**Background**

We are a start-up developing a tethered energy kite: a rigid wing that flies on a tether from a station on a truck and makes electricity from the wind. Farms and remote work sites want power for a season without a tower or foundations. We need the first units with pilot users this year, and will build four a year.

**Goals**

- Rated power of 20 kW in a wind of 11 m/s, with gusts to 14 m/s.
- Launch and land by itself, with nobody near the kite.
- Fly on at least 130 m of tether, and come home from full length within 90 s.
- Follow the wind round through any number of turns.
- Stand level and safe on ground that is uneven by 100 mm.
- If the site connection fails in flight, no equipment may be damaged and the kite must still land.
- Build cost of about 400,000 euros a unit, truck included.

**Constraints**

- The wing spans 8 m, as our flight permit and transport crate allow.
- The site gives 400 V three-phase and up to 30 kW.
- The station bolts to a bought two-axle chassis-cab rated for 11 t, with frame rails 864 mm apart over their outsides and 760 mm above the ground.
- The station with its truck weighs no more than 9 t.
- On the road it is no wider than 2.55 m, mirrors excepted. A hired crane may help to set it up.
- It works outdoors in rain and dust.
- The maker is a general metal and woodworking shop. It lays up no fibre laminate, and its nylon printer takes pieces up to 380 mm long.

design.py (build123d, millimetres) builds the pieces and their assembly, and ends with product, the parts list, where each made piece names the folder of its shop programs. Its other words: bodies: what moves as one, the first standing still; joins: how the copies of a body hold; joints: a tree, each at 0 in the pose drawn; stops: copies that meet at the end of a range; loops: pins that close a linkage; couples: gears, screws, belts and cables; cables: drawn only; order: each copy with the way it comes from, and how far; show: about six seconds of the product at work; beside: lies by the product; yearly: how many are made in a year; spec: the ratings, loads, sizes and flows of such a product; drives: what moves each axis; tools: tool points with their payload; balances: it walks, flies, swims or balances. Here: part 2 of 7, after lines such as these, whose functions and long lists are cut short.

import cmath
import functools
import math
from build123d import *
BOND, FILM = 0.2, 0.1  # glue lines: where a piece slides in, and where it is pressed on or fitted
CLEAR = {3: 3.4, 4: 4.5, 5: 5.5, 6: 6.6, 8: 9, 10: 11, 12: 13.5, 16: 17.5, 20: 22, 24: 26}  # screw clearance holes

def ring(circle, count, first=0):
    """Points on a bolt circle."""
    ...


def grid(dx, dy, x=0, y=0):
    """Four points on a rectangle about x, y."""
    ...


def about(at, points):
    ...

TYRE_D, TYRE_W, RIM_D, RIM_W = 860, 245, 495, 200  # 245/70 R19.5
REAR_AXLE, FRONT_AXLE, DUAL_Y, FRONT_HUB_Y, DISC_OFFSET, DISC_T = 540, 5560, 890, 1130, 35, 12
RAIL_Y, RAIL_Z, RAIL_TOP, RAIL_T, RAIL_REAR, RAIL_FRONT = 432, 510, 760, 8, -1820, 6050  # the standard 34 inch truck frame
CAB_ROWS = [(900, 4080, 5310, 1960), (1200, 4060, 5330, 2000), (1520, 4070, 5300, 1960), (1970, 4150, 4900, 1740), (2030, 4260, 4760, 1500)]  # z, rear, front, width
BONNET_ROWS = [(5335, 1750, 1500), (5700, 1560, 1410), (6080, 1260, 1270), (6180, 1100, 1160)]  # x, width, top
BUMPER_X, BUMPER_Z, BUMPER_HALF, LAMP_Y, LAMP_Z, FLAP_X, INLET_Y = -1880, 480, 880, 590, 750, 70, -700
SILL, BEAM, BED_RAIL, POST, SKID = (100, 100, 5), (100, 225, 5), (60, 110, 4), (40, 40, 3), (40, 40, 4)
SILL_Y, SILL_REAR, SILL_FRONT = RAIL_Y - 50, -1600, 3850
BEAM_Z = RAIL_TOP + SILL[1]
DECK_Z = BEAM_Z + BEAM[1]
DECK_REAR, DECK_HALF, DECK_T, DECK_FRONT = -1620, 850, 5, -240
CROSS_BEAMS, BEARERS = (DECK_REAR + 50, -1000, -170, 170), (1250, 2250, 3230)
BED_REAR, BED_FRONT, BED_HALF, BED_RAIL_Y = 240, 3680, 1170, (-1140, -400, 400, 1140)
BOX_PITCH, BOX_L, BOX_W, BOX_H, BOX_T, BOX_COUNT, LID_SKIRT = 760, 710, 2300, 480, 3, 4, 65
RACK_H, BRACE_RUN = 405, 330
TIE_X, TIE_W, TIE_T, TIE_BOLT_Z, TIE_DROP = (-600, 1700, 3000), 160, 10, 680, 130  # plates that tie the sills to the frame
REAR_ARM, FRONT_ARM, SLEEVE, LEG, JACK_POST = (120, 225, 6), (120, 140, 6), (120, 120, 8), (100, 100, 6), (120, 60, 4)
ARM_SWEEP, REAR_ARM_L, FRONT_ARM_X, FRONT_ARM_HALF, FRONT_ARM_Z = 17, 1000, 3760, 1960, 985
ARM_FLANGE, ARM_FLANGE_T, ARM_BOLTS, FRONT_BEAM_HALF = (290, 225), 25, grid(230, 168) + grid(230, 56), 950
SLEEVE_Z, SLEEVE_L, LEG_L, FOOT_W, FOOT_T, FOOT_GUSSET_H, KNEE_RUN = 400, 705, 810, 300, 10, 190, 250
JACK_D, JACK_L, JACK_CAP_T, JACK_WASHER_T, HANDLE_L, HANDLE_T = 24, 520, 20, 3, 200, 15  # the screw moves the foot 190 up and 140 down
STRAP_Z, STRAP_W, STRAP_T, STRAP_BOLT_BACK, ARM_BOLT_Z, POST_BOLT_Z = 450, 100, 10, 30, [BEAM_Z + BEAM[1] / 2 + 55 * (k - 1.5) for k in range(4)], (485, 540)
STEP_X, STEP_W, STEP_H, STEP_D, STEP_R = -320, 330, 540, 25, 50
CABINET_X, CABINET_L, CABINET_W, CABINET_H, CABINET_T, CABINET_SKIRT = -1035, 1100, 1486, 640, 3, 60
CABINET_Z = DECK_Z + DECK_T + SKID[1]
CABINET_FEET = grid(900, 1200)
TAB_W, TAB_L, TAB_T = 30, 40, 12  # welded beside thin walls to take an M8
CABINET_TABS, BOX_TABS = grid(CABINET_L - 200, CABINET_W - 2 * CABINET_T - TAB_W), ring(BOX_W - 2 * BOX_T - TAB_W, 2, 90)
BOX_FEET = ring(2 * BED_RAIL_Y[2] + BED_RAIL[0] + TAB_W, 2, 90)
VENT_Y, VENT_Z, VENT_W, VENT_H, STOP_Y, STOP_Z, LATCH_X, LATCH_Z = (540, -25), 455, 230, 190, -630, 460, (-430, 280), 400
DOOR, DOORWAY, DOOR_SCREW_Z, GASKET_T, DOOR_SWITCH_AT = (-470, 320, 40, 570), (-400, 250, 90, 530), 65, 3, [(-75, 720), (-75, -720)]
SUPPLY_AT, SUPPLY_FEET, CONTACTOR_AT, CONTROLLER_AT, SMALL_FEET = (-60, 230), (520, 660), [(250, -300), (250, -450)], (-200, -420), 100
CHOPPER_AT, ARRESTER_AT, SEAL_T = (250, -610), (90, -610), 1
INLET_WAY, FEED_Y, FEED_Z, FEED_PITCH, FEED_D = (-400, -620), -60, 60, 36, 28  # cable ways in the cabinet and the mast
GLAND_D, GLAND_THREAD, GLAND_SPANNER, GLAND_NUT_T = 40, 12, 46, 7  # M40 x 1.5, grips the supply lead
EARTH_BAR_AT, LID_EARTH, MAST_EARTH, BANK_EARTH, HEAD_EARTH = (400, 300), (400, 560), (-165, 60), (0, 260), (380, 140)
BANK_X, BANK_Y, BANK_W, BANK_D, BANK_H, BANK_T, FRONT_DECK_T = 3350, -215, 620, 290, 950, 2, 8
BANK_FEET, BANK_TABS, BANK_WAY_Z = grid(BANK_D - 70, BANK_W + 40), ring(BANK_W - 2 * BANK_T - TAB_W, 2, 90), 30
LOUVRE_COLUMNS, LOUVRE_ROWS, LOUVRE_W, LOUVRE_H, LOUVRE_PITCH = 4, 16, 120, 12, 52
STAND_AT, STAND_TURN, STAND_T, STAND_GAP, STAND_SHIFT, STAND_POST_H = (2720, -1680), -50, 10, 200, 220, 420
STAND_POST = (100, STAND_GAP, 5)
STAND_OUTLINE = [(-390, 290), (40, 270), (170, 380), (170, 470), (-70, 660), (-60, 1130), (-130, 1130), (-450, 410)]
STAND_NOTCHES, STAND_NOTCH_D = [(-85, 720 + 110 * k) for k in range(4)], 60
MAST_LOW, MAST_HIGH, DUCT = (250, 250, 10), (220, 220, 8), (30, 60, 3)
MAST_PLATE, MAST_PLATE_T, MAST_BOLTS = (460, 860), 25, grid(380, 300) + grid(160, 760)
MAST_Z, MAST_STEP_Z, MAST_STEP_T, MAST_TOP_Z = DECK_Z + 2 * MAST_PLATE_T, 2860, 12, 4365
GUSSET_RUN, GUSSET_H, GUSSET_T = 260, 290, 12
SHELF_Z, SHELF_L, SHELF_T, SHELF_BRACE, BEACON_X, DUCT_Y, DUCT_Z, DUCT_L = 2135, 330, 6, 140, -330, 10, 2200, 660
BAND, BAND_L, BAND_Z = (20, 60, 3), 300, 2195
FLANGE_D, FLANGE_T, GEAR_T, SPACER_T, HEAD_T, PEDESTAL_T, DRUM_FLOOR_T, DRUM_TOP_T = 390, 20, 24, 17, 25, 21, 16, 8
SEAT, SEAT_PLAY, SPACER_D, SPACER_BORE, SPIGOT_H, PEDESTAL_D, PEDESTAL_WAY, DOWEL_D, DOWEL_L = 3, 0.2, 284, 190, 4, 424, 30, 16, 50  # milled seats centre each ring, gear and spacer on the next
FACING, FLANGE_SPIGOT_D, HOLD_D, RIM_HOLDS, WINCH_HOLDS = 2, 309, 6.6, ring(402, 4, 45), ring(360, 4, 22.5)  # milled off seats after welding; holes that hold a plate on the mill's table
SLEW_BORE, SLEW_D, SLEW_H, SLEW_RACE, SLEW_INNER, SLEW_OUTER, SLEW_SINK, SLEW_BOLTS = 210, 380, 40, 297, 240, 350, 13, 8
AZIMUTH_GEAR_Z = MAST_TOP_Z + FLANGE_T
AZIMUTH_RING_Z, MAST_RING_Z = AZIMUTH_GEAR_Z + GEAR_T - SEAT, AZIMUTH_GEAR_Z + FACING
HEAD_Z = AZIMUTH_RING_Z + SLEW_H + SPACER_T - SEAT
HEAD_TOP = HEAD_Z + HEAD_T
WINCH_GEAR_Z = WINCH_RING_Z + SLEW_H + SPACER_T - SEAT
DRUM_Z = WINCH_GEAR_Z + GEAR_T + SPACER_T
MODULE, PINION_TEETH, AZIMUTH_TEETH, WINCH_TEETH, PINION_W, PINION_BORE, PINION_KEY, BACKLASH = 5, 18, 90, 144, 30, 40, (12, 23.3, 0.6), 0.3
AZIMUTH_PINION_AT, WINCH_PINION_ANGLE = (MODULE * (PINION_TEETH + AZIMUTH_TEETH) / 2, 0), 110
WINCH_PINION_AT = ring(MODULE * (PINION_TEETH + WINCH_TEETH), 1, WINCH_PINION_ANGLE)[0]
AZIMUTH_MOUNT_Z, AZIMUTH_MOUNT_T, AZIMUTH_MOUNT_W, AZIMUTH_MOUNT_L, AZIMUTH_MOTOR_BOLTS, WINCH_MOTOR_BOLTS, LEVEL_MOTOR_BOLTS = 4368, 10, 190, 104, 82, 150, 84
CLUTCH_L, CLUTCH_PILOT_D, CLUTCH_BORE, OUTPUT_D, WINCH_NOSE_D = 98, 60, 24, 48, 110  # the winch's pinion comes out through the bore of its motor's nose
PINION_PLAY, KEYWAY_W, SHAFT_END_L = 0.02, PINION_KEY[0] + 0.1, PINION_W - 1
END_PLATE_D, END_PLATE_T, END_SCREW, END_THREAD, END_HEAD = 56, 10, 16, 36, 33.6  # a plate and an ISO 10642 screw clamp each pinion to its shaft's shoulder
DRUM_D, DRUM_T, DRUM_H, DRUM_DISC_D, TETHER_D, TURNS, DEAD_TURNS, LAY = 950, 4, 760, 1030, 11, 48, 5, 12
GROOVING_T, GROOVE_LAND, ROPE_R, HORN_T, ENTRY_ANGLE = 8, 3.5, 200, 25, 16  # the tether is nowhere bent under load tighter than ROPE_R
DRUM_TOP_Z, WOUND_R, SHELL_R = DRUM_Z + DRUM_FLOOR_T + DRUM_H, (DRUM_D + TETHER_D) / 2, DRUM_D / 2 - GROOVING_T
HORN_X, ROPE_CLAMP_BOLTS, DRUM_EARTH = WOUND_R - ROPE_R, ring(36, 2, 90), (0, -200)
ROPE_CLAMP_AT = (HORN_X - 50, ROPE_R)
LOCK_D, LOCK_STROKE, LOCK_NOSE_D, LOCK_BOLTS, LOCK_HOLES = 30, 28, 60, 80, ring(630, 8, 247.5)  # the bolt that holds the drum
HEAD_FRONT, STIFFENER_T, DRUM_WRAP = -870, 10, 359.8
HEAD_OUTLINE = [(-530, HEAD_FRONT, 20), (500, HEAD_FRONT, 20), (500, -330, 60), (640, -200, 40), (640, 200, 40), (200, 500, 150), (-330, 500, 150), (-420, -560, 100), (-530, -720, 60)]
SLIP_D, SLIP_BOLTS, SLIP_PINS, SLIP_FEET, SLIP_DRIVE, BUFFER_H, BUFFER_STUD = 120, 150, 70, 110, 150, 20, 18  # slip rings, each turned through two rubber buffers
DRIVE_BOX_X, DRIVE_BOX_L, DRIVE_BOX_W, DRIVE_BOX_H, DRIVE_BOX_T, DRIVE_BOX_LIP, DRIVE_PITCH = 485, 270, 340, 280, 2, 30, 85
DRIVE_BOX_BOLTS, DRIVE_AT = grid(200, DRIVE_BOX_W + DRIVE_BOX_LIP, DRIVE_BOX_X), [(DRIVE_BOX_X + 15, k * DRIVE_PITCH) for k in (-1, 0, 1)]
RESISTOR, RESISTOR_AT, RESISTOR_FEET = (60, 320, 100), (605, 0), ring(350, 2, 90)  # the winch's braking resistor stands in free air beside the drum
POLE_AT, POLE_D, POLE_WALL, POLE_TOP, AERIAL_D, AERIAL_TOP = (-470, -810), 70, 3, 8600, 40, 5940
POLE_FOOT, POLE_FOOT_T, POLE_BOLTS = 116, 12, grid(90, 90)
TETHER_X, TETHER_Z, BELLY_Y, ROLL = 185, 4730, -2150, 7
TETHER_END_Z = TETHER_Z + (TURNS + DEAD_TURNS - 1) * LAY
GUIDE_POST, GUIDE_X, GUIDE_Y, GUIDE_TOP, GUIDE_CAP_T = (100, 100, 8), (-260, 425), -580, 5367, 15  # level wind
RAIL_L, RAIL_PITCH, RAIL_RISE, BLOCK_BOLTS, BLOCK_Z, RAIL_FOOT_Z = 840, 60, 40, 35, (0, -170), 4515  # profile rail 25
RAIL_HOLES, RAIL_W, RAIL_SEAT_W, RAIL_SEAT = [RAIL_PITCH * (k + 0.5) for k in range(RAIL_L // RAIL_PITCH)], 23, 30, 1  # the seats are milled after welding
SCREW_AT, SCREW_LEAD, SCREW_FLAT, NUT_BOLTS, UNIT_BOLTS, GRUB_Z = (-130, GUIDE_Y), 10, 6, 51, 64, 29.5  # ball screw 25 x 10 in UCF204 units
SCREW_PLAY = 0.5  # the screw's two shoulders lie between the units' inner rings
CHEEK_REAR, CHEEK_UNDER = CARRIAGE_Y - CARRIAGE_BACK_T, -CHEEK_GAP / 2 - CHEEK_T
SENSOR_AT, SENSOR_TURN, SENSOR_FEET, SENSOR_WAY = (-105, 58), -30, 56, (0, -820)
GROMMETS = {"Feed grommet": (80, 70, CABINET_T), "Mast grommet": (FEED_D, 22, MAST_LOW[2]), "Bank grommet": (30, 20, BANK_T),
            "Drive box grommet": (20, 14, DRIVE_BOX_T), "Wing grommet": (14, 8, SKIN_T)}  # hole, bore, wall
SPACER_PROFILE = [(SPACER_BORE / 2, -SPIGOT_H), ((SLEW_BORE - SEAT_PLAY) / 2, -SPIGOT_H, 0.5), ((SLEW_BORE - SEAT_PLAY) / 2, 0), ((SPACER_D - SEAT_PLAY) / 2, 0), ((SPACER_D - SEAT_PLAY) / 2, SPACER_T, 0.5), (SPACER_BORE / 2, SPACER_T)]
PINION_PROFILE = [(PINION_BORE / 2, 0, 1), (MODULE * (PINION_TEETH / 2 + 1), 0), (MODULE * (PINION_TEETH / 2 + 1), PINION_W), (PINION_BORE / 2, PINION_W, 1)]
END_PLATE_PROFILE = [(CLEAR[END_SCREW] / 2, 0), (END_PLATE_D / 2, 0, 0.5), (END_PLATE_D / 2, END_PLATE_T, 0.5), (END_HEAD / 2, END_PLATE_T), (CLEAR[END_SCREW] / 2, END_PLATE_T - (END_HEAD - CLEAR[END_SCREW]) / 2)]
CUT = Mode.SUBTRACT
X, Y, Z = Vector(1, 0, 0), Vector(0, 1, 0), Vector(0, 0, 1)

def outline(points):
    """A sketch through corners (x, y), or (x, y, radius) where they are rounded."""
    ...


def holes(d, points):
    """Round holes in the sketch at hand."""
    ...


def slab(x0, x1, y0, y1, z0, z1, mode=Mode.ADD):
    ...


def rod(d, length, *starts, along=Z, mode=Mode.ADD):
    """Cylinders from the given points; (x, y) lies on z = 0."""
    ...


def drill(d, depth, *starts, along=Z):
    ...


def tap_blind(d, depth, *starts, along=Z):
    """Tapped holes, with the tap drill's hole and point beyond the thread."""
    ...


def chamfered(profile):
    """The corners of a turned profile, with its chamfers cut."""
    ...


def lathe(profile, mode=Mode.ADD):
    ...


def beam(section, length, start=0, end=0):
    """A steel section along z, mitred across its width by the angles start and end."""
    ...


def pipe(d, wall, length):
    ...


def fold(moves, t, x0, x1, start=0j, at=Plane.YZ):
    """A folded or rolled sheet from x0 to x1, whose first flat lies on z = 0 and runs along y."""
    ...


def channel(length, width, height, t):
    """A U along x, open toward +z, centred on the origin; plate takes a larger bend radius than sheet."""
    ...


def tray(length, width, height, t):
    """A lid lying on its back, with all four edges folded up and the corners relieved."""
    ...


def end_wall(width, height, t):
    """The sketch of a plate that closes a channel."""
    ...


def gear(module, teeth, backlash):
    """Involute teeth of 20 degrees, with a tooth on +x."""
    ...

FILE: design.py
# ---- Truck, a bought chassis-cab

def make_truck_frame():
    with BuildPart() as part:
        for side in (-1, 1):
            slab(RAIL_REAR, RAIL_FRONT, side * (RAIL_Y - 75), side * RAIL_Y, RAIL_Z, RAIL_TOP)
            slab(RAIL_REAR, RAIL_FRONT, side * (RAIL_Y - 75), side * (RAIL_Y - RAIL_T), RAIL_Z + RAIL_T, RAIL_TOP - RAIL_T, CUT)
            for axle in (REAR_AXLE, FRONT_AXLE):  # leaf springs
                slab(axle - 480, axle + 480, side * 360, side * 430, TYRE_D / 2 + 20, RAIL_Z)
            slab(RAIL_REAR - 10, RAIL_REAR, side * (RAIL_Y - 40), side * (LAMP_Y + 90), BUMPER_Z + 30, LAMP_Z + 90)  # lamp plates
            slab(FLAP_X - 30, FLAP_X, side * RAIL_Y, side * 1130, RAIL_TOP - 40, RAIL_TOP)
            rod(420, 900, (4150, side * 690, 620), along=X)  # fuel tanks and steps
            slab(4250, 4350, side * RAIL_Y, side * 600, 560, 700)
            for z, out in ((420, 1060), (660, 980)):
                slab(4300, 4950, side * 700, side * out, z, z + 35)
            for x in (4200, 5100):  # cab mounts
                slab(x, x + 100, side * 360, side * 430, RAIL_TOP, CAB_ROWS[0][0])
        for x in (RAIL_REAR, -300, 1200, 2600, 4000, RAIL_FRONT - 80):
            slab(x, x + 80, -RAIL_Y + RAIL_T, RAIL_Y - RAIL_T, RAIL_Z + RAIL_T, RAIL_TOP - 60)
        for axle, flange, stub in ((REAR_AXLE, DUAL_Y - DISC_T, 1040), (FRONT_AXLE, FRONT_HUB_Y - DISC_T, 1170)):
            rod(130, 2 * flange, (axle, -flange, TYRE_D / 2), along=Y)
            for side in (-1, 1):
                rod(300, 60, (axle, side * flange, TYRE_D / 2), along=-side * Y)
                rod(200, stub - flange, (axle, side * flange, TYRE_D / 2), along=side * Y)
        with Locations((REAR_AXLE, 0, TYRE_D / 2)):
            Sphere(200)
        rod(90, 4200, (REAR_AXLE, 0, TYRE_D / 2 + 20), along=X)  # propeller shaft
        slab(4700, 5900, -300, 300, 380, 750)  # engine and gearbox
        slab(BUMPER_X, BUMPER_X + 100, -BUMPER_HALF, BUMPER_HALF, BUMPER_Z, BUMPER_Z + 50)
        slab(BUMPER_X, RAIL_REAR, -160, 160, BUMPER_Z, BUMPER_Z + 190)  # hitch plate
        extrude(Pos(0, 0, 480) * outline([(RAIL_FRONT, -1130), (6250, -1000, 100), (6250, 1000, 100), (RAIL_FRONT, 1130)]), 270)
        drill(CLEAR[16], 2 * RAIL_Y, *[(x + dx, -RAIL_Y, TIE_BOLT_Z) for x in TIE_X for dx in (-TIE_W / 4, TIE_W / 4)], along=Y)
        drill(6, 20, *[(BUMPER_X + 50, INLET_Y + dy, BUMPER_Z) for dy in (-SMALL_FEET, SMALL_FEET)])
    return part.part


def cab_body(rows, wall=0):
    levels = [Wire.make_rect(front - rear - 2 * wall, width - 2 * wall, Plane(((rear + front) / 2, 0, z))) for z, rear, front, width in rows]
    return Solid.make_loft([level.fillet_2d(150 - wall, level.vertices()) for level in levels], ruled=True)


def make_truck_cab():
    with BuildPart() as part:
        add(cab_body(CAB_ROWS))
        add(cab_body(CAB_ROWS[1:4], 25), mode=CUT)
        extrude(Plane.XZ * outline([(4400, 1560, 50), (5090, 1530, 30), (4740, 1930, 60), (4400, 1930, 50)]), 1200, both=True, mode=CUT)
        extrude(Plane.YZ.offset(4000) * outline([(-800, 1600, 60), (800, 1600, 60), (720, 1930, 60), (-720, 1930, 60)]), 260, mode=CUT)
        extrude(Plane.YZ.offset(4750) * outline([(-800, 1560, 60), (800, 1560, 60), (710, 1930, 60), (-710, 1930, 60)]), 600, mode=CUT)
        for side in (-1, 1):  # mirrors, door handles and door seams
            extrude(Pos(4900, side * 1250, 1570) * outline([(x, y, 25) for x, y in ((-35, -95), (35, -95), (35, 95), (-35, 95))]), 340)
            rod(22, 300, (4900, side * 965, 1490), along=side * Y)
            rod(22, 90, (4900, side * 1250, 1485))
            slab(4430, 4480, side * 975, side * 1005, 1310, 1450)
            slab(4325, 4335, side * 985, side * 1010, 950, 1420, CUT)
    return part.part


def make_truck_glazing():
    with BuildPart() as part:
        add(cab_body(CAB_ROWS[2:4], 25.3))
        add(cab_body(CAB_ROWS[2:4], 31), mode=CUT)
    return part.part


def make_truck_bonnet():
    with BuildPart() as part:
        for x, width, top in BONNET_ROWS:
            with BuildSketch(Plane.YZ.offset(x)):
                add(outline([(-width / 2, RAIL_TOP), (width / 2, RAIL_TOP), (width / 2, top, 200), (-width / 2, top, 200)]))
        loft()
        with BuildPart() as wings:
            extrude(Plane.XZ * outline([(5335, RAIL_TOP), (6120, RAIL_TOP), (6080, 1130, 260), (5335, 1290)]), 1120, both=True)
            fillet([e for e in wings.edges() if abs(e.center().Y) > 1110 and e.center().Z > RAIL_TOP + 1 and e.center().X > 5340], 110)
        for side in (-1, 1):
            drill(1120, 600, (FRONT_AXLE, side * 600, 520), along=side * Y)
        for k in range(6):  # grille
            slab(6160, 6200, -420, 420, 800 + 52 * k, 828 + 52 * k, CUT)
    return part.part


def make_truck_tyre():
    rim, tread, mid, half = RIM_D / 2, TYRE_D / 2, RIM_W / 2, TYRE_W / 2
    with BuildPart() as part:
        revolve(Plane.XZ * outline([(rim, 6), (rim + 22, 6), (rim + 80, mid - half, 90), (tread, mid - half + 8, 35), (tread, mid + half - 8, 35), (rim + 80, mid + half, 90), (rim + 22, RIM_W - 6), (rim, RIM_W - 6)]), Axis.Z)
        for k in (-1.5, -0.5, 0.5, 1.5):
            lathe([(tread - 12, mid + 42 * k - 4), (tread + 1, mid + 42 * k - 4), (tread + 1, mid + 42 * k + 4), (tread - 12, mid + 42 * k + 4)], CUT)
    return part.part


def make_truck_rim():
    rim, face = RIM_D / 2 - 0.3, -DISC_OFFSET
    with BuildPart() as part:
        lathe([(100.5, face), (160, face), (rim - 12, 25), (rim - 8, 0), (rim + 18, -4), (rim + 18, 5), (rim, 5), (rim, RIM_W - 5), (rim + 18, RIM_W - 5), (rim + 18, RIM_W + 4), (rim - 8, RIM_W),
               (rim - 22, 40), (156, face + DISC_T), (100.5, face + DISC_T)])
        drill(50, 120, *[(x, y, face) for x, y in ring(385, 5)])
    return part.part


def make_truck_lamp():
    with BuildPart() as part:
        lathe([(0, 0), (65, 0), (65, 45, 15), (0, 45)])
    return part.part


def make_truck_mud_flap():
    with BuildPart() as part:
        slab(0, 8, -250, 250, -580, 0)
    return part.part


# ---- Deck and outriggers

def make_beam(section, length, start=0, end=0, bores=()):
    """A sawn length of steel section; bores: diameter, start, direction, depth."""
    with BuildPart() as part:
        beam(section, length, start, end)
        for d, at, along, depth in bores:
            drill(d, depth, at, along=along)
    return part.part


def make_plate(t, corners, *bores):
    """A flat plate; bores: a diameter and its places."""
    with BuildPart() as part:
        with BuildSketch():
            add(outline(corners))
            for d, points in bores:
                holes(d, points)
        extrude(amount=t)
    return part.part


def make_disc(t, d, *bores):
    with BuildPart() as part:
        with BuildSketch():
            Circle(d / 2)
            for size, points in bores:
                holes(size, points)
        extrude(amount=t)
    return part.part


def oblong(x0, x1, y0, y1, radius=None):
    return [(x, y, radius)[:3 if radius else 2] for x, y in ((x0, y0), (x1, y0), (x1, y1), (x0, y1))]


def centred(w, h, radius=None):
    return oblong(-w / 2, w / 2, -h / 2, h / 2, radius)


CENTRE = [(0, 0)]
BRACE_SLOPE = math.degrees(math.atan2(BRACE_RUN, RACK_H - 60))


def make_sill():
    return make_beam(SILL, SILL_FRONT - SILL_REAR)


def make_cross_beam():
    return make_beam(BEAM, 2 * (DECK_HALF - BEAM[0]))


def make_side_beam():
    return make_beam(BEAM, CROSS_BEAMS[-1] + BEAM[0] / 2 - DECK_REAR)


def make_bearer():
    return make_beam(BEAM, 2 * BED_HALF)


def make_bed_rail():
    return make_beam(BED_RAIL, BED_FRONT - BED_REAR)


def make_rack_post():
    return make_beam(POST, RACK_H)


def make_headboard():
    return make_plate(CABINET_T, oblong(BED_RAIL_Y[0] - POST[0] / 2, BED_RAIL_Y[-1] + POST[0] / 2, 0, RACK_H))


def make_rack_brace():
    return make_beam(POST, math.hypot(BRACE_RUN, RACK_H - 60), -BRACE_SLOPE, 90 - BRACE_SLOPE)


def make_riser():
    return make_beam(SILL, FRONT_ARM_Z - BEAM_Z)


def make_rear_arm():
    starts = [(-REAR_ARM[0] / 2, z - BEAM_Z - REAR_ARM[1] / 2, REAR_ARM_L - STRAP_BOLT_BACK) for z in ARM_BOLT_Z]
    return make_beam(REAR_ARM, REAR_ARM_L, ARM_SWEEP, bores=[(CLEAR[16], at, X, REAR_ARM[0]) for at in starts])


def make_front_beam():
    return make_beam(FRONT_ARM, 2 * FRONT_BEAM_HALF)


def make_front_arm():
    return make_beam(FRONT_ARM, FRONT_ARM_HALF - FRONT_BEAM_HALF - 2 * ARM_FLANGE_T)


def make_arm_flange(hole):
    return make_plate(ARM_FLANGE_T, centred(*ARM_FLANGE, 10), (hole, ARM_BOLTS))


def make_jack_post():
    return make_beam(JACK_POST, BEAM_Z - STRAP_Z, bores=[(CLEAR[16], (-JACK_POST[0] / 2, 0, z - STRAP_Z), X, JACK_POST[0]) for z in POST_BOLT_Z])


def make_jack_strap():
    """x runs out along the arm from its end."""
    return make_plate(STRAP_T, oblong(-JACK_POST[1], STRAP_W - JACK_POST[1], STRAP_Z, DECK_Z, 8), (CLEAR[16], [(-STRAP_BOLT_BACK, z) for z in (*ARM_BOLT_Z, *POST_BOLT_Z)]))


def make_knee_brace():
    return make_beam(POST, KNEE_RUN * math.sqrt(2), -45, 45)


def make_leg_sleeve():
    return make_beam(SLEEVE, SLEEVE_L)


def make_leg():
    return make_beam(LEG, LEG_L)


def make_jack_cap(section, hole):
    return make_plate(JACK_CAP_T, centred(*section[:2], 2 * section[2]), (hole, CENTRE))


def make_jack_handle():
    return make_plate(HANDLE_T, [(-25, -25, 24), (25, -25, 24), (60, -12, 60), (HANDLE_L, -12, 11), (HANDLE_L, 12, 11), (60, 12, 60), (25, 25, 24), (-25, 25, 24)], (JACK_D, CENTRE))


def make_skid():
    return make_beam(SKID, CABINET_W - 60)


def make_tab():
    return make_plate(TAB_T, centred(TAB_L, TAB_W), (8, CENTRE))


def make_foot():
    return make_plate(FOOT_T, centred(FOOT_W, FOOT_W, 20))


def make_foot_gusset():
    run = (FOOT_W - LEG[0]) / 2 - 5
    with BuildPart() as part:
        with BuildSketch():
            add(outline([(0, 0), (run, 0), (run, 15), (15, FOOT_GUSSET_H), (0, FOOT_GUSSET_H)]))
            add(outline([(14, 20, 6), (run - 24, 20, 6), (14, FOOT_GUSSET_H - 55, 4)]), mode=CUT)
        extrude(amount=FOOT_T)
    return part.part


def make_tie_plate():
    return make_plate(TIE_T, oblong(-TIE_W / 2, TIE_W / 2, RAIL_TOP - TIE_DROP, BEAM_Z - 20, 10), (CLEAR[16], [(dx, TIE_BOLT_Z) for dx in (-TIE_W / 4, TIE_W / 4)]))


def make_deck_plate():
    return make_plate(DECK_T, oblong(DECK_REAR + 12, DECK_FRONT, -DECK_HALF + 12, DECK_HALF - 12, 5), (80, about((CABINET_X, 0), [INLET_WAY])))


def make_front_deck():
    return make_plate(FRONT_DECK_T, oblong(BANK_X - 30, BED_FRONT - 10, -800, 800, 10), (8, [(BANK_X + BANK_D / 2 + x, BANK_Y + y) for x, y in BANK_FEET]))


def make_mast_seat():
    return make_plate(MAST_PLATE_T, centred(*MAST_PLATE, 20), (20, MAST_BOLTS))


def make_step():
    with BuildPart() as part:
        with BuildLine() as line:
            FilletPolyline((0, 0), (0, -STEP_H), (STEP_W, -STEP_H), (STEP_W, 0), radius=STEP_R)
        with BuildSketch(Plane.XZ):
            Circle(STEP_D / 2)
        sweep(path=line.line)
    return part.part


def make_step_rung():
    with BuildPart() as part:
        rod(STEP_D, STEP_W - STEP_D)
    return part.part


# ---- Cabinet, boxes and load bank

SMALL_GEAR = [*(("Contactor", at) for at in CONTACTOR_AT), ("Ground controller", CONTROLLER_AT), ("Earth bar", EARTH_BAR_AT), ("Brake chopper", CHOPPER_AT), ("Surge arrester", ARRESTER_AT), *(("Door switch", at) for at in DOOR_SWITCH_AT)]
CABINET_GEAR = about(SUPPLY_AT, grid(*SUPPLY_FEET)) + [(x + dx, y) for _, (x, y) in SMALL_GEAR for dx in (-SMALL_FEET / 2, SMALL_FEET / 2)]
DOOR_SCREWS = [(x, z) for z in (LATCH_Z, DOOR_SCREW_Z) for x in LATCH_X]
VENT_BOLTS, STOP_BOLTS = [(0, -VENT_H / 2 - 10), (0, VENT_H / 2 + 10)], ring(84, 2)


def make_cabinet_body():
    """x runs across the truck to its left, y to its rear."""
    wall = CABINET_L / 2
    with BuildPart() as part:
        channel(CABINET_W, CABINET_L, CABINET_H, CABINET_T)
        drill(CLEAR[8], CABINET_T, *[(y, -x) for x, y in CABINET_FEET])
        drill(CLEAR[6], CABINET_T, *[(y, -x) for x, y in CABINET_GEAR])
        drill(GLAND_D + 0.4, CABINET_T, (INLET_WAY[1], -INLET_WAY[0]))
        for y in VENT_Y:
            slab(y - VENT_W / 2, y + VENT_W / 2, wall - CABINET_T, wall, VENT_Z - VENT_H / 2, VENT_Z + VENT_H / 2, CUT)
            drill(CLEAR[4], CABINET_T, *[(y + dy, wall, VENT_Z + dz) for dy, dz in VENT_BOLTS], along=-Y)
        drill(22.5, CABINET_T, (STOP_Y, wall, STOP_Z), along=-Y)
        drill(CLEAR[4], CABINET_T, *[(STOP_Y + dy, wall, STOP_Z) for dy, _ in STOP_BOLTS], along=-Y)
        drill(GROMMETS["Feed grommet"][0], CABINET_T, (FEED_Y, -wall, FEED_Z), along=Y)
    return part.part


def make_cabinet_side():
    with BuildPart() as part:
        with BuildSketch():
            add(end_wall(CABINET_L, CABINET_H, CABINET_T))
            add(outline(oblong(*DOORWAY, 20)), mode=CUT)
            holes(CLEAR[8], DOOR_SCREWS)
        extrude(amount=CABINET_T)
    return part.part


def make_cabinet_door():
    """It lifts off by its two handles, once a key has taken out the screws at its foot."""
    return make_plate(CABINET_T, oblong(*DOOR, 20), (CLEAR[8], DOOR_SCREWS))


def make_door_gasket():
    with BuildPart() as part:
        with BuildSketch():
            add(outline(oblong(*DOOR, 20)))
            add(outline(oblong(*DOORWAY, 20)), mode=CUT)
            holes(CLEAR[8], DOOR_SCREWS)
        extrude(amount=GASKET_T)
    return part.part


def make_lid(length, width, skirt, t, tabs, earth=()):
    """It lies on its back, with x across the truck."""
    with BuildPart() as part:
        tray(length, width, skirt, t)
        for d, points in ((CLEAR[8], tabs), (CLEAR[6], earth)):
            for x, y in points:
                drill(d, t, (y, x))
    return part.part


def make_cabinet_lid():
    # Its corners are welded shut before painting
    return make_lid(CABINET_W + 12, CABINET_L + 12, CABINET_SKIRT, CABINET_T, CABINET_TABS, [LID_EARTH])


def make_box_body():
    with BuildPart() as part:
        channel(BOX_W, BOX_L, BOX_H, BOX_T)
        drill(CLEAR[8], BOX_T, *[(y, -x) for x, y in BOX_FEET])
    return part.part


def make_box_end():
    with BuildPart() as part:
        extrude(end_wall(BOX_L, BOX_H, BOX_T), BOX_T)
    return part.part


def make_box_lid():
    return make_lid(BOX_W + 12, BOX_L + 12, LID_SKIRT, BOX_T, BOX_TABS)


def louvres():
    with BuildSketch() as sketch:
        with GridLocations(LOUVRE_PITCH, LOUVRE_W + 22, LOUVRE_ROWS, LOUVRE_COLUMNS):
            SlotOverall(LOUVRE_W, LOUVRE_H, rotation=90)
    return sketch.sketch


def make_bank_case():
    with BuildPart() as part:
        channel(BANK_H, BANK_W, BANK_D, BANK_T)
        extrude(louvres(), BANK_T, mode=CUT)
        drill(GROMMETS["Bank grommet"][0], BANK_T, (-BANK_H / 2 + BANK_WAY_Z, 0))
    return part.part


def make_bank_front():
    with BuildPart() as part:
        with BuildSketch():
            Rectangle(BANK_H, BANK_W - 2 * BANK_T)
            add(louvres(), mode=CUT)
        extrude(amount=BANK_T)
    return part.part


def make_bank_floor():
    return make_plate(FRONT_DECK_T, centred(BANK_D + 20, BANK_W + 70, 8), (CLEAR[8], BANK_FEET), (6, [(0, -200), (0, 200), BANK_EARTH]))


def make_bank_roof():
    return make_lid(BANK_W + 70, BANK_D + 70, 25, BANK_T, BANK_TABS)


def make_stand_plate():
    with BuildPart() as part:
        with BuildSketch():
            add(outline([(x, z, 12) for x, z in STAND_OUTLINE]))
            holes(STAND_NOTCH_D, STAND_NOTCHES)
        extrude(amount=STAND_T)
    return part.part


def make_stand_post():
    return make_beam(STAND_POST, STAND_POST_H)


def make_unit(w, d, h, feet, screw, lip=4):
    """A bought unit's case on a mounting foot."""
    with BuildPart() as part:
        extrude(outline(centred(w, d, 6)), h)
        reach = [max(abs(p[k]) for p in feet) * 2 + 20 for k in (0, 1)]
        extrude(outline(centred(max(reach[0], w - 14), max(reach[1], d - 14), 3)), lip)
        drill(CLEAR[screw], lip, *feet)
    return part.part


SMALL_PAIR = [(-SMALL_FEET / 2, 0), (SMALL_FEET / 2, 0)]

def make_vent():
    with BuildPart() as part:
        extrude(outline(centred(VENT_W + 36, VENT_H + 40, 8)), 6)
        slab(-VENT_W / 2 + 1, VENT_W / 2 - 1, -VENT_H / 2 + 1, VENT_H / 2 - 1, -70, 0)
        for k in range(-4, 5):
            slab(-VENT_W / 2 + 10, VENT_W / 2 - 10, 19 * k - 6, 19 * k + 6, -70, 6, CUT)
        drill(CLEAR[4], 6, *VENT_BOLTS)
    return part.part


def make_stop_button():
    with BuildPart() as part:
        lathe([(0, -50), (11, -50), (11, 0), (65, 0), (65, 40, 12), (14, 40), (14, 55), (25, 55), (25, 70, 8), (0, 70)])
        drill(CLEAR[4], 6, *STOP_BOLTS)
        drill(9, 40, *[(x, y, 6) for x, y in STOP_BOLTS])
    return part.part


def make_latch():
    with BuildPart() as part:
        lathe([(0, -20), (4, -20, 0.6), (4, 0), (17, 0), (17, 4), (12, 4), (12, 22), (0, 22)])
        extrude(Pos(0, 0, 22) * outline(centred(90, 18, 6)), 10)
    return part.part


def make_grommet(piece):
    hole, bore, wall = GROMMETS[piece]
    seat, rim = hole / 2, hole / 2 + min(hole / 14, 2)
    with BuildPart() as part:
        lathe([(bore / 2, 2, 0.5), (rim, 2, 0.8), (rim, 0), (seat, 0), (seat, -wall), (rim, -wall), (rim, -wall - 2, 0.8), (bore / 2, -wall - 2, 0.5)])
    return part.part


def make_supply_gland():
    with BuildPart() as part:
        lathe([(0, -GLAND_THREAD), (GLAND_D / 2, -GLAND_THREAD, 0.7), (GLAND_D / 2, 0), (22, 0), (22, 42, 8), (0, 42)])
        hexagon(GLAND_SPANNER, 0, 27)
        drill(22.2, 42 + GLAND_THREAD, (0, 0, -GLAND_THREAD))
    return part.part


def make_gland_nut():
    with BuildPart() as part:
        hexagon(GLAND_SPANNER + 4, 0, GLAND_NUT_T)
        drill(GLAND_D, GLAND_NUT_T)
    return part.part


def make_earth_lug():
    with BuildPart() as part:
        rod(12, 1)
        slab(0, 14, -2.5, 2.5, 0, 1)
        rod(5.6, 10, (12, 0, 2.9), along=X)
        drill(6.4, 1)
    return part.part


def make_beacon():
    with BuildPart() as part:
        lathe([(0, 0), (55, 0), (55, 125, 20), (0, 125)])
        drill(6, 14, *ring(70, 2))
    return part.part


# ---- Mast

def make_mast_base():
    return make_plate(MAST_PLATE_T, centred(*MAST_PLATE, 20), (CLEAR[20], MAST_BOLTS), (6, [MAST_EARTH]))


def make_lower_mast():
    ways = [(-MAST_LOW[0] / 2, FEED_Y + dy, CABINET_Z + FEED_Z - MAST_Z) for dy in (-FEED_PITCH / 2, FEED_PITCH / 2)]
    return make_beam(MAST_LOW, MAST_STEP_Z - MAST_Z, bores=[(FEED_D, at, X, MAST_LOW[2]) for at in ways])


def make_mast_step():
    return make_plate(MAST_STEP_T, centred(MAST_LOW[0], MAST_LOW[1], 20), (150, CENTRE))


def make_upper_mast():
    return make_beam(MAST_HIGH, MAST_TOP_Z - MAST_STEP_Z - MAST_STEP_T)


def make_mast_gusset():
    return make_plate(GUSSET_T, [(15, 0), (GUSSET_RUN, 0), (GUSSET_RUN, 20), (20, GUSSET_H), (0, GUSSET_H), (0, 15)])


def make_mast_flange():
    """Its middle stands proud of the faced rim, and guides the gear on to its holes."""
    with BuildPart() as part:
        add(make_disc(FLANGE_T + FACING, FLANGE_D, (SLIP_D + 2, CENTRE), (12, SLEW_OUTER_HOLES), (6, ring(SLIP_BOLTS, 4, 45))))
        lathe(oblong(FLANGE_SPIGOT_D / 2, FLANGE_D, FLANGE_T, FLANGE_T + FACING), CUT)
    return part.part


def make_mast_duct():
    return make_beam(DUCT, DUCT_L)


def make_mast_band():
    return make_beam(BAND, BAND_L)


def make_beacon_shelf():
    wall = -MAST_LOW[0] / 2
    return make_plate(SHELF_T, [(wall, -100), (wall, 100), (wall - SHELF_L, 70, 20), (wall - SHELF_L, -70, 20)], (CLEAR[6], [(BEACON_X + x, y) for x, y in ring(70, 2)]))


def make_shelf_brace():
    return make_plate(SHELF_T, [(0, 0), (0, -SHELF_BRACE), (10, -SHELF_BRACE), (SHELF_BRACE, -10), (SHELF_BRACE, 0)])


# ---- Head, winch and level wind

SLEW_OUTER_HOLES, SLEW_INNER_HOLES = ring(SLEW_OUTER, SLEW_BOLTS, 22.5), ring(SLEW_INNER, SLEW_BOLTS, 22.5)
RING_WAY_D, DOWELS, DOWEL_SEAT, DOWEL_HOLE = SLEW_RACE + 13, ring(SLEW_INNER, 2), DOWEL_D - 0.02, DOWEL_D + 0.03
DOWEL_SLOT_L, DOWEL_SLOT_W = DOWEL_D + 2, DOWEL_D + 0.1  # radial slots, which bear the torque and leave the dowels' distance free
WINCH_LIGHTS = (140, ring(480, 8))
HEAD_WAY, DRIVE_WAYS = (DRIVE_BOX_X - 110, 0), [*[(x - 60, y) for x, y in DRIVE_AT], *[(x + 40, y) for x, y in DRIVE_AT]]


def make_slew_outer():
    with BuildPart() as part:
        lathe([(SLEW_RACE / 2 + 0.1, 0), (SLEW_D / 2, 0, 1), (SLEW_D / 2, SLEW_H, 1), (SLEW_RACE / 2 + 0.1, SLEW_H), (SLEW_RACE / 2 + 0.1, 28), (SLEW_RACE / 2 + 8.1, 20), (SLEW_RACE / 2 + 0.1, 12)])
        drill(14, SLEW_H, *SLEW_OUTER_HOLES)
        drill(20, SLEW_SINK, *[(x, y, SLEW_H) for x, y in SLEW_OUTER_HOLES], along=-Z)
    return part.part


def make_slew_inner():
    with BuildPart() as part:
        lathe([(SLEW_BORE / 2, 0.5, 1), (SLEW_RACE / 2 - 0.1, 0.5), (SLEW_RACE / 2 - 0.1, 12), (SLEW_RACE / 2 + 7.9, 20), (SLEW_RACE / 2 - 0.1, 28), (SLEW_RACE / 2 - 0.1, SLEW_H), (SLEW_BORE / 2, SLEW_H, 1)])
        drill(12, SLEW_H, *SLEW_INNER_HOLES)
    return part.part


def make_azimuth_gear():
    with BuildPart() as part:
        with BuildSketch():
            add(gear(MODULE, AZIMUTH_TEETH, BACKLASH))
            holes(RING_WAY_D, CENTRE)
            holes(CLEAR[12], SLEW_OUTER_HOLES)
            holes(HOLD_D, RIM_HOLDS)
        extrude(amount=GEAR_T)
        drill(SLEW_D + SEAT_PLAY, SEAT, (0, 0, GEAR_T - SEAT))
    return part.part


def make_winch_gear():
    """It lies upside down."""
    with BuildPart() as part:
        with BuildSketch():
            add(gear(MODULE, WINCH_TEETH, BACKLASH))
            holes(SLEW_BORE, CENTRE)
            holes(*WINCH_LIGHTS)
            holes(LOCK_D + 1, LOCK_HOLES)
            holes(CLEAR[12], SLEW_INNER_HOLES)
            holes(DOWEL_SEAT, DOWELS)
            holes(HOLD_D, WINCH_HOLDS)
        extrude(amount=GEAR_T)
        drill(SPACER_D, SEAT, (0, 0, GEAR_T - SEAT))
    return part.part


def make_pinion():
    with BuildPart() as part:
        lathe(PINION_PROFILE)
        extrude(gear(MODULE, PINION_TEETH, BACKLASH), PINION_W, mode=Mode.INTERSECT)
        extrude(outline(oblong(0, PINION_KEY[1], -KEYWAY_W / 2, KEYWAY_W / 2, PINION_KEY[2])), PINION_W, mode=CUT)  # keyway to DIN 6885, 12 x 8, sliding fit D10
    return part.part


def dowel_slots(depth, points):
    with BuildSketch() as sketch:
        with Locations(*points):
            SlotOverall(DOWEL_SLOT_L, DOWEL_SLOT_W)
    extrude(sketch.sketch, depth, mode=CUT)


def make_slew_spacer():
    """Its spigot centres it, so both dowels pass through slots."""
    with BuildPart() as part:
        lathe(SPACER_PROFILE)
        drill(CLEAR[12], SPACER_T, *SLEW_INNER_HOLES)
        dowel_slots(SPACER_T, DOWELS)
    return part.part


def make_pedestal():
    with BuildPart() as part:
        with BuildSketch():
            Circle((PEDESTAL_D - SEAT_PLAY) / 2)
            holes(RING_WAY_D, CENTRE)
            holes(CLEAR[12], SLEW_OUTER_HOLES)
            holes(HOLD_D, RIM_HOLDS)
        extrude(amount=PEDESTAL_T)
        drill(SLEW_D + SEAT_PLAY, SEAT, (0, 0, PEDESTAL_T - SEAT))
        slab(RING_WAY_D / 2 - 10, PEDESTAL_D / 2, -PEDESTAL_WAY / 2, PEDESTAL_WAY / 2, SEAT, PEDESTAL_T, CUT)
    return part.part


def make_head_blank(nose):
    return make_plate(HEAD_T, HEAD_OUTLINE, (44, CENTRE), (CLEAR[12], SLEW_INNER_HOLES), (CLEAR[6], ring(SLIP_PINS, 2, 90)), (110, [AZIMUTH_PINION_AT]), (nose, [WINCH_PINION_AT]),
                      (12, SLEW_OUTER_HOLES + about(WINCH_PINION_AT, grid(WINCH_MOTOR_BOLTS, WINCH_MOTOR_BOLTS))), (LOCK_NOSE_D + 0.5, LOCK_HOLES[:1]), (30, [SCREW_AT, HEAD_WAY, POLE_AT, SENSOR_WAY]),
                      (10, about(SCREW_AT, grid(UNIT_BOLTS, UNIT_BOLTS)) + about(LOCK_HOLES[0], grid(LOCK_BOLTS, LOCK_BOLTS)) + about(POLE_AT, POLE_BOLTS)),
                      (6, [HEAD_EARTH, *ring(SLIP_FEET, 2, 90), *DRIVE_BOX_BOLTS, *about(RESISTOR_AT, RESISTOR_FEET), *about(SCREW_AT, ring(LEVEL_MOTOR_BOLTS * math.sqrt(2), 4)), *[p for at in DRIVE_AT for p in about(at, ring(200, 2))]]))


HEAD_SEATS = {"top": (RING_WAY_D - 10, PEDESTAL_D, HEAD_T - SEAT), "under": (SPACER_BORE - 10, SPACER_D, 0)}  # bore, diameter, z


def make_head_plate():
    with BuildPart() as part:
        add(make_head_blank(WINCH_NOSE_D))
        for bore, d, z in HEAD_SEATS.values():
            lathe(oblong(bore / 2, d / 2, z, z + SEAT), CUT)
    return part.part


def make_pole_foot():
    return make_plate(POLE_FOOT_T, centred(POLE_FOOT, POLE_FOOT, 10), (30, CENTRE), (CLEAR[10], POLE_BOLTS))


def make_head_stiffener():
    return make_plate(STIFFENER_T, [(HEAD_FRONT, 0), (-250, 0), (-250, -30), (-560, -100, 40), (HEAD_FRONT, -100)])


def make_azimuth_mount():
    with BuildPart() as part:
        channel(AZIMUTH_MOUNT_L, AZIMUTH_MOUNT_W, HEAD_Z - AZIMUTH_MOUNT_Z, AZIMUTH_MOUNT_T)
        drill(CLUTCH_PILOT_D, AZIMUTH_MOUNT_T)
        drill(8, AZIMUTH_MOUNT_T, *grid(AZIMUTH_MOTOR_BOLTS, AZIMUTH_MOTOR_BOLTS))
    return part.part


def make_gearmotor(flange, bolts, screw, body, length, nose=0, rise=0):
    """A servo gearmotor that hangs under its flange: planetary gearbox, motor, brake and encoder."""
    with BuildPart() as part:
        extrude(outline(centred(flange, flange, 8)), -12)
        lathe([(0, 0), (0, -length), (body * 0.36, -length, 4), (body * 0.36, -length * 0.9), (body * 0.46, -length * 0.9, 3), (body * 0.46, -length * 0.72), (body / 2, -length * 0.72, 3), (body / 2, -length * 0.34, 3),
               (body * 0.45, -length * 0.34), (body * 0.45, 0)])
        slab(-18, 18, -body / 2 - 24, 0, -length * 0.7, -length * 0.6)
        if rise:
            lathe([(0, 0), ((nose - SEAT_PLAY) / 2, 0), ((nose - SEAT_PLAY) / 2, rise, 1), (0, rise)])
        drill(OUTPUT_D + 0.1, 50, (0, 0, rise), along=-Z)
        drill(CLEAR[screw], 12, *grid(bolts, bolts), along=-Z)
    return part.part


def pinion_seat(seat):
    """A shaft's keyed end, from its shoulder up; the pinion slides on, so that no pressing force passes the unit's bearings."""
    r, half, tip = (PINION_BORE - PINION_PLAY) / 2, PINION_KEY[0] / 2 - 0.02, seat + PINION_W - 2
    lathe([(0, seat), (r, seat), (r, seat + SHAFT_END_L, 1), (0, seat + SHAFT_END_L)])
    extrude(Plane.YZ * outline(chamfered([(-half, seat + 2), (half, seat + 2), (half, tip, 0.6), (-half, tip, 0.6)])), PINION_KEY[1] - PINION_KEY[2])
    tap_blind(END_SCREW, END_THREAD, (0, 0, seat + SHAFT_END_L), along=-Z)  # centre thread to DIN 332, DS M16


def make_end_plate():
    with BuildPart() as part:
        lathe(END_PLATE_PROFILE)
    return part.part


def make_winch_shaft():
    with BuildPart() as part:
        rod(OUTPUT_D, WINCH_SEAT - WINCH_NOSE + 49.9, (0, 0, WINCH_NOSE - 49.9))
        pinion_seat(WINCH_SEAT)
    return part.part


def make_azimuth_shaft():
    with BuildPart() as part:
        lathe([(0, -49.9), (OUTPUT_D / 2, -49.9), (OUTPUT_D / 2, 0), (CLUTCH_BORE / 2 - 0.01, 0), (CLUTCH_BORE / 2 - 0.01, 40, 1), (0, 40)])
        slab(0, CLUTCH_BORE / 2 + 3, -3.98, 3.98, 2, 38)
    return part.part


def make_clutch():
    with BuildPart() as part:
        extrude(outline(centred(AZIMUTH_MOUNT_L, AZIMUTH_MOUNT_L, 8)), -CLUTCH_L)
        lathe([(0, 0), ((CLUTCH_PILOT_D - SEAT_PLAY) / 2, 0), ((CLUTCH_PILOT_D - SEAT_PLAY) / 2, 6, 1), (0, 6)])
        drill(OUTPUT_D + 0.1, CLUTCH_L + 6, (0, 0, -CLUTCH_L))
        drill(90.2, 40.2, (0, 0, -60.1))
        drill(CLEAR[8], CLUTCH_L, *grid(AZIMUTH_MOTOR_BOLTS, AZIMUTH_MOTOR_BOLTS), along=-Z)
    return part.part


def make_clutch_shaft():
    with BuildPart() as part:
        rod(OUTPUT_D, CLUTCH_L + AZIMUTH_SEAT, (0, 0, -CLUTCH_L))
        rod(90, 40, (0, 0, -60))
        pinion_seat(AZIMUTH_SEAT)
        drill(CLUTCH_BORE, 42, (0, 0, -CLUTCH_L))
        slab(0, CLUTCH_BORE / 2 + 3.3, -4, 4, -CLUTCH_L, 42 - CLUTCH_L, CUT)  # keyway to DIN 6885, 8 x 7
    return part.part


AZIMUTH_SEAT, WINCH_SEAT = AZIMUTH_GEAR_Z - 2 - AZIMUTH_MOUNT_Z, WINCH_GEAR_Z - 2 - HEAD_Z
WINCH_NOSE = WINCH_SEAT - 8


def make_level_motor_hub():
    with BuildPart() as part:
        lathe([(0, -49.9), (OUTPUT_D / 2, -49.9), (OUTPUT_D / 2, -1), (8.52, -1), (8.52, -28), (0, -28)])
        slab(SCREW_FLAT + 0.02, 10, -10, 10, -29, -1)
    return part.part


def make_mast_slip_ring_case():
    with BuildPart() as part:
        lathe([(0, -200), (SLIP_D / 2, -200, 4), (SLIP_D / 2, 0), (86, 0), (86, 6), (30.1, 6), (30.1, -150), (0, -150)])
        drill(CLEAR[6], 6, *ring(SLIP_BOLTS, 4, 45))
    return part.part


MAST_RING_TOP, DRUM_RING_TOP = HEAD_Z - MAST_RING_Z - BUFFER_H, DRUM_Z - HEAD_TOP - BUFFER_H


def make_mast_slip_ring_rotor():
    top = MAST_RING_TOP
    with BuildPart() as part:
        lathe([(0, -149.9), (30, -149.9), (30, top - 22), (46, top - 22), (46, top), (0, top)])
        drill(6, 22, *[(x, y, top) for x, y in ring(SLIP_PINS, 2, 90)], along=-Z)
    return part.part


def make_buffer():
    with BuildPart() as part:
        lathe([(0, -BUFFER_STUD), (3, -BUFFER_STUD, 0.5), (3, 0), (10, 0), (10, BUFFER_H), (3, BUFFER_H), (3, BUFFER_H - 7), (0, BUFFER_H - 7)])
    return part.part


def make_drum_slip_ring_core():
    with BuildPart() as part:
        lathe([(AERIAL_D / 2, 30), (15, 30), (15, 12), (46, 12), (46, 0), (64, 0), (64, 6), (50, 6), (50, 22), (32, 22), (32, 200), (AERIAL_D / 2, 200)])
        slab(40, 70, -14, 14, 0, 12, CUT)
        drill(CLEAR[6], 6, *ring(SLIP_FEET, 2, 90))
        drill(11, 20, *[(x, y, 6) for x, y in ring(SLIP_FEET, 2, 90)])
    return part.part


def make_drum_slip_ring_case():
    top = DRUM_RING_TOP
    with BuildPart() as part:
        lathe([(32.1, 22.1), (45, 22.1), (45, top - 22), (86, top - 22), (86, top), (45, top), (45, 180), (32.1, 180)])
        drill(6, 22, *[(x, y, top) for x, y in ring(SLIP_DRIVE, 2)], along=-Z)
        drill(16, 22, *[(x, y, top) for x, y in ring(SLIP_FEET, 2, 90)], along=-Z)
    return part.part


def make_floor_blank():
    return make_disc(DRUM_FLOOR_T, DRUM_DISC_D, (94, CENTRE), (CLEAR[12], SLEW_INNER_HOLES), (CLEAR[6], ring(SLIP_DRIVE, 2)), (6, [DRUM_EARTH]), (20, ring(DRUM_D - 80, 4)))


def make_drum_floor():
    """One dowel locates it in a reamed hole, the other clocks it in a slot."""
    with BuildPart() as part:
        add(make_floor_blank())
        drill(DOWEL_HOLE, DRUM_FLOOR_T, DOWELS[0])
        dowel_slots(DRUM_FLOOR_T, DOWELS[1:])
    return part.part


def make_drum_top():
    return make_disc(DRUM_TOP_T, DRUM_DISC_D, (320, CENTRE), (CLEAR[8], about(ROPE_CLAMP_AT, ROPE_CLAMP_BOLTS)))


def make_rope_clamp():
    with BuildPart() as part:
        extrude(outline(centred(50, 56, 4)), -34)
        drill(TETHER_D, 50, (-25, 0, TETHER_END_Z - DRUM_TOP_Z), along=X)
        drill(8, 16, *ROPE_CLAMP_BOLTS, along=-Z)
    return part.part


def make_rope_horn():
    """Leads the first dead turn in through the shell, to the clamp."""
    radius = ROPE_R - TETHER_D / 2
    with BuildPart() as part:
        with BuildSketch():
            Circle(radius)
            holes(2 * radius - 80, CENTRE)
            add(outline(oblong(0, ROPE_R, 0, ROPE_R)), mode=Mode.INTERSECT)
        extrude(amount=HORN_T)
    return part.part


LOCK_NOSE = WINCH_GEAR_Z - 5 - HEAD_Z


def make_drum_lock():
    with BuildPart() as part:
        extrude(outline(centred(104, 104, 8)), -12)
        lathe([(0, -150), (42, -150, 4), (42, 0), (LOCK_NOSE_D / 2, 0), (LOCK_NOSE_D / 2, LOCK_NOSE, 1), (0, LOCK_NOSE)])
        drill(LOCK_D + 0.1, 110 + LOCK_NOSE, (0, 0, -110))
        drill(LOCK_D + 10.1, 10 + LOCK_STROKE, (0, 0, -110))
        drill(CLEAR[10], 12, *grid(LOCK_BOLTS, LOCK_BOLTS), along=-Z)
    return part.part


def make_drum_lock_bolt():
    with BuildPart() as part:
        lathe([(0, -110), (LOCK_D / 2 + 5, -110), (LOCK_D / 2 + 5, -100), (LOCK_D / 2, -100), (LOCK_D / 2, LOCK_NOSE, 3), (0, LOCK_NOSE)])
    return part.part


def make_drum_shell():
    notch = Plane.XY.offset(SHELL_R) * outline(oblong(DRUM_H - HORN_T - 1, DRUM_H, SHELL_R - 10, SHELL_R + 10))
    with BuildPart() as part:
        fold([(SHELL_R - DRUM_T, DRUM_WRAP)], DRUM_T, 0, DRUM_H)
        revolve(notch.rotate(axis := Axis((0, 0, SHELL_R), X), 89), axis, ENTRY_ANGLE + 1, mode=CUT)
    return part.part


def make_drum_grooving():
    """One half of the grooved sleeve that keeps slack turns in their places; its helix is drawn as rings"""
    root, first = DRUM_D / 2, TETHER_Z - DRUM_Z - DRUM_FLOOR_T - LAY / 2
    lands = [p for k in range(TURNS + DEAD_TURNS) for p in ((root, first + k * LAY - 3), (root + GROOVE_LAND, first + k * LAY), (root, first + k * LAY + 3))]
    with BuildPart() as part:
        revolve(Plane.XZ * outline([(SHELL_R + FILM, DRUM_H - 1), (SHELL_R + FILM, 1), (root, 1), *lands, (root, DRUM_H - 1)]), Axis.Z, DRUM_WRAP / 2)
        revolve(Plane.XZ * outline(oblong(SHELL_R - 1, root + 5, DRUM_H - HORN_T - 1, DRUM_H)), Axis.Z, ENTRY_ANGLE, mode=CUT)
    return part.part


def make_tether_coil():
    """The turns of tether on the drum; the dead turns stay on it and leave the clamp a twentieth of the pull."""
    mid, r, turns = WOUND_R + 0.1, TETHER_D / 2, TURNS + DEAD_TURNS
    beads = lambda out: [*(p for k in range(turns) for p in ((mid + out, k * LAY - LAY / 2), (mid + out * r, k * LAY - 2), (mid + out * r, k * LAY + 2))), (mid + out, (turns - 0.5) * LAY)]
    with BuildPart() as part:
        lathe(beads(1) + beads(-1)[::-1])
    return part.part


def make_aerial_post():
    with BuildPart() as part:
        pipe(AERIAL_D, POLE_WALL, AERIAL_TOP - HEAD_TOP - 30)
    return part.part


def make_aerial():
    with BuildPart() as part:
        lathe([(0, 0), (AERIAL_D / 2, 0), (AERIAL_D / 2, -35), (27, -35), (27, 0), (70, 14), (70, 26), (35, 48), (0, 52)])
    return part.part


def make_wind_pole():
    with BuildPart() as part:
        pipe(POLE_D, POLE_WALL, POLE_TOP - HEAD_TOP - POLE_FOOT_T)
    return part.part


def make_wind_sensor():
    with BuildPart() as part:
        lathe([(0, 0), (POLE_D / 2, 0), (POLE_D / 2, -60), (42, -60), (42, 40), (70, 60), (70, 75), (12, 75), (12, 120), (70, 120), (70, 132, 6), (0, 132)])
    return part.part


def make_drive_box():
    t, flat = DRIVE_BOX_T, DRIVE_BOX_W / 2 - 2 * DRIVE_BOX_T
    with BuildPart() as part:
        for at in (Plane.YZ, Plane((0, 0, 0), -Y, -X)):
            fold([flat, (t, 90), DRIVE_BOX_H - 4 * t, (t, -90), DRIVE_BOX_LIP - t], t, -DRIVE_BOX_L / 2, DRIVE_BOX_L / 2, at=at)
        drill(CLEAR[6], t, *[(x - DRIVE_BOX_X, y, DRIVE_BOX_H) for x, y in DRIVE_BOX_BOLTS], along=-Z)
        drill(GROMMETS["Drive box grommet"][0], t, *[(x - DRIVE_BOX_X, y) for x, y in DRIVE_WAYS])
    return part.part


def make_drive_box_end():
    with BuildPart() as part:
        extrude(end_wall(DRIVE_BOX_W, DRIVE_BOX_H - 1, DRIVE_BOX_T), DRIVE_BOX_T)
    return part.part


def make_guide_post():
    length, face = GUIDE_TOP - HEAD_TOP, -GUIDE_POST[1] / 2
    with BuildPart() as part:
        beam(GUIDE_POST, length)
        slab(-RAIL_W / 2, RAIL_SEAT_W - RAIL_W / 2, face, face + RAIL_SEAT, 0, length, CUT)
        drill(6, GUIDE_POST[2], *[(0, face, RAIL_FOOT_Z - HEAD_TOP + z) for z in RAIL_HOLES], along=Y)
    return part.part


def make_guide_cap():
    return make_plate(GUIDE_CAP_T, oblong(GUIDE_X[0] - 58, GUIDE_X[1] + 58, CHEEK_REAR, GUIDE_Y + 56, 6), (64, [SCREW_AT]), (10, about(SCREW_AT, grid(UNIT_BOLTS, UNIT_BOLTS))))


def make_rail():
    with BuildPart() as part:
        extrude(outline([(-11.5, 0), (11.5, 0), (11.5, -8), (8.3, -11), (8.3, -14), (11.5, -17), (11.5, -22), (-11.5, -22), (-11.5, -17), (-8.3, -14), (-8.3, -11), (-11.5, -8)]), RAIL_L)
        drill(7, 22, *[(0, 0, z) for z in RAIL_HOLES], along=-Y)
        drill(11, 9, *[(0, -22, z) for z in RAIL_HOLES], along=Y)
    return part.part


def make_rail_block():
    with BuildPart() as part:
        slab(-24, 24, -RAIL_RISE, -5.5, -42, 42)
        extrude(outline([(-11.6, 0), (11.6, 0), (11.6, -8), (8.4, -11), (8.4, -14), (11.6, -17), (11.6, -22.1), (-11.6, -22.1), (-11.6, -17), (-8.4, -14), (-8.4, -11), (-11.6, -8)]), 42, both=True, mode=CUT)
        drill(6, 8, *[(x, -RAIL_RISE, z) for x, z in grid(BLOCK_BOLTS, BLOCK_BOLTS)], along=Y)
    return part.part


def make_ball_screw():
    top = GUIDE_TOP + GUIDE_CAP_T - HEAD_TOP
    shoulder = top + 2 - SCREW_PLAY
    with BuildPart() as part:
        lathe([(0, -HEAD_T - 28), (8.5, -HEAD_T - 28, 1), (8.5, -5), (10, -5), (10, 34), (12.5, 34), (12.5, shoulder), (10, shoulder), (10, top + 38, 1), (0, top + 38)])
        slab(SCREW_FLAT, 10, -10, 10, -HEAD_T - 28, -HEAD_T, CUT)
    return part.part
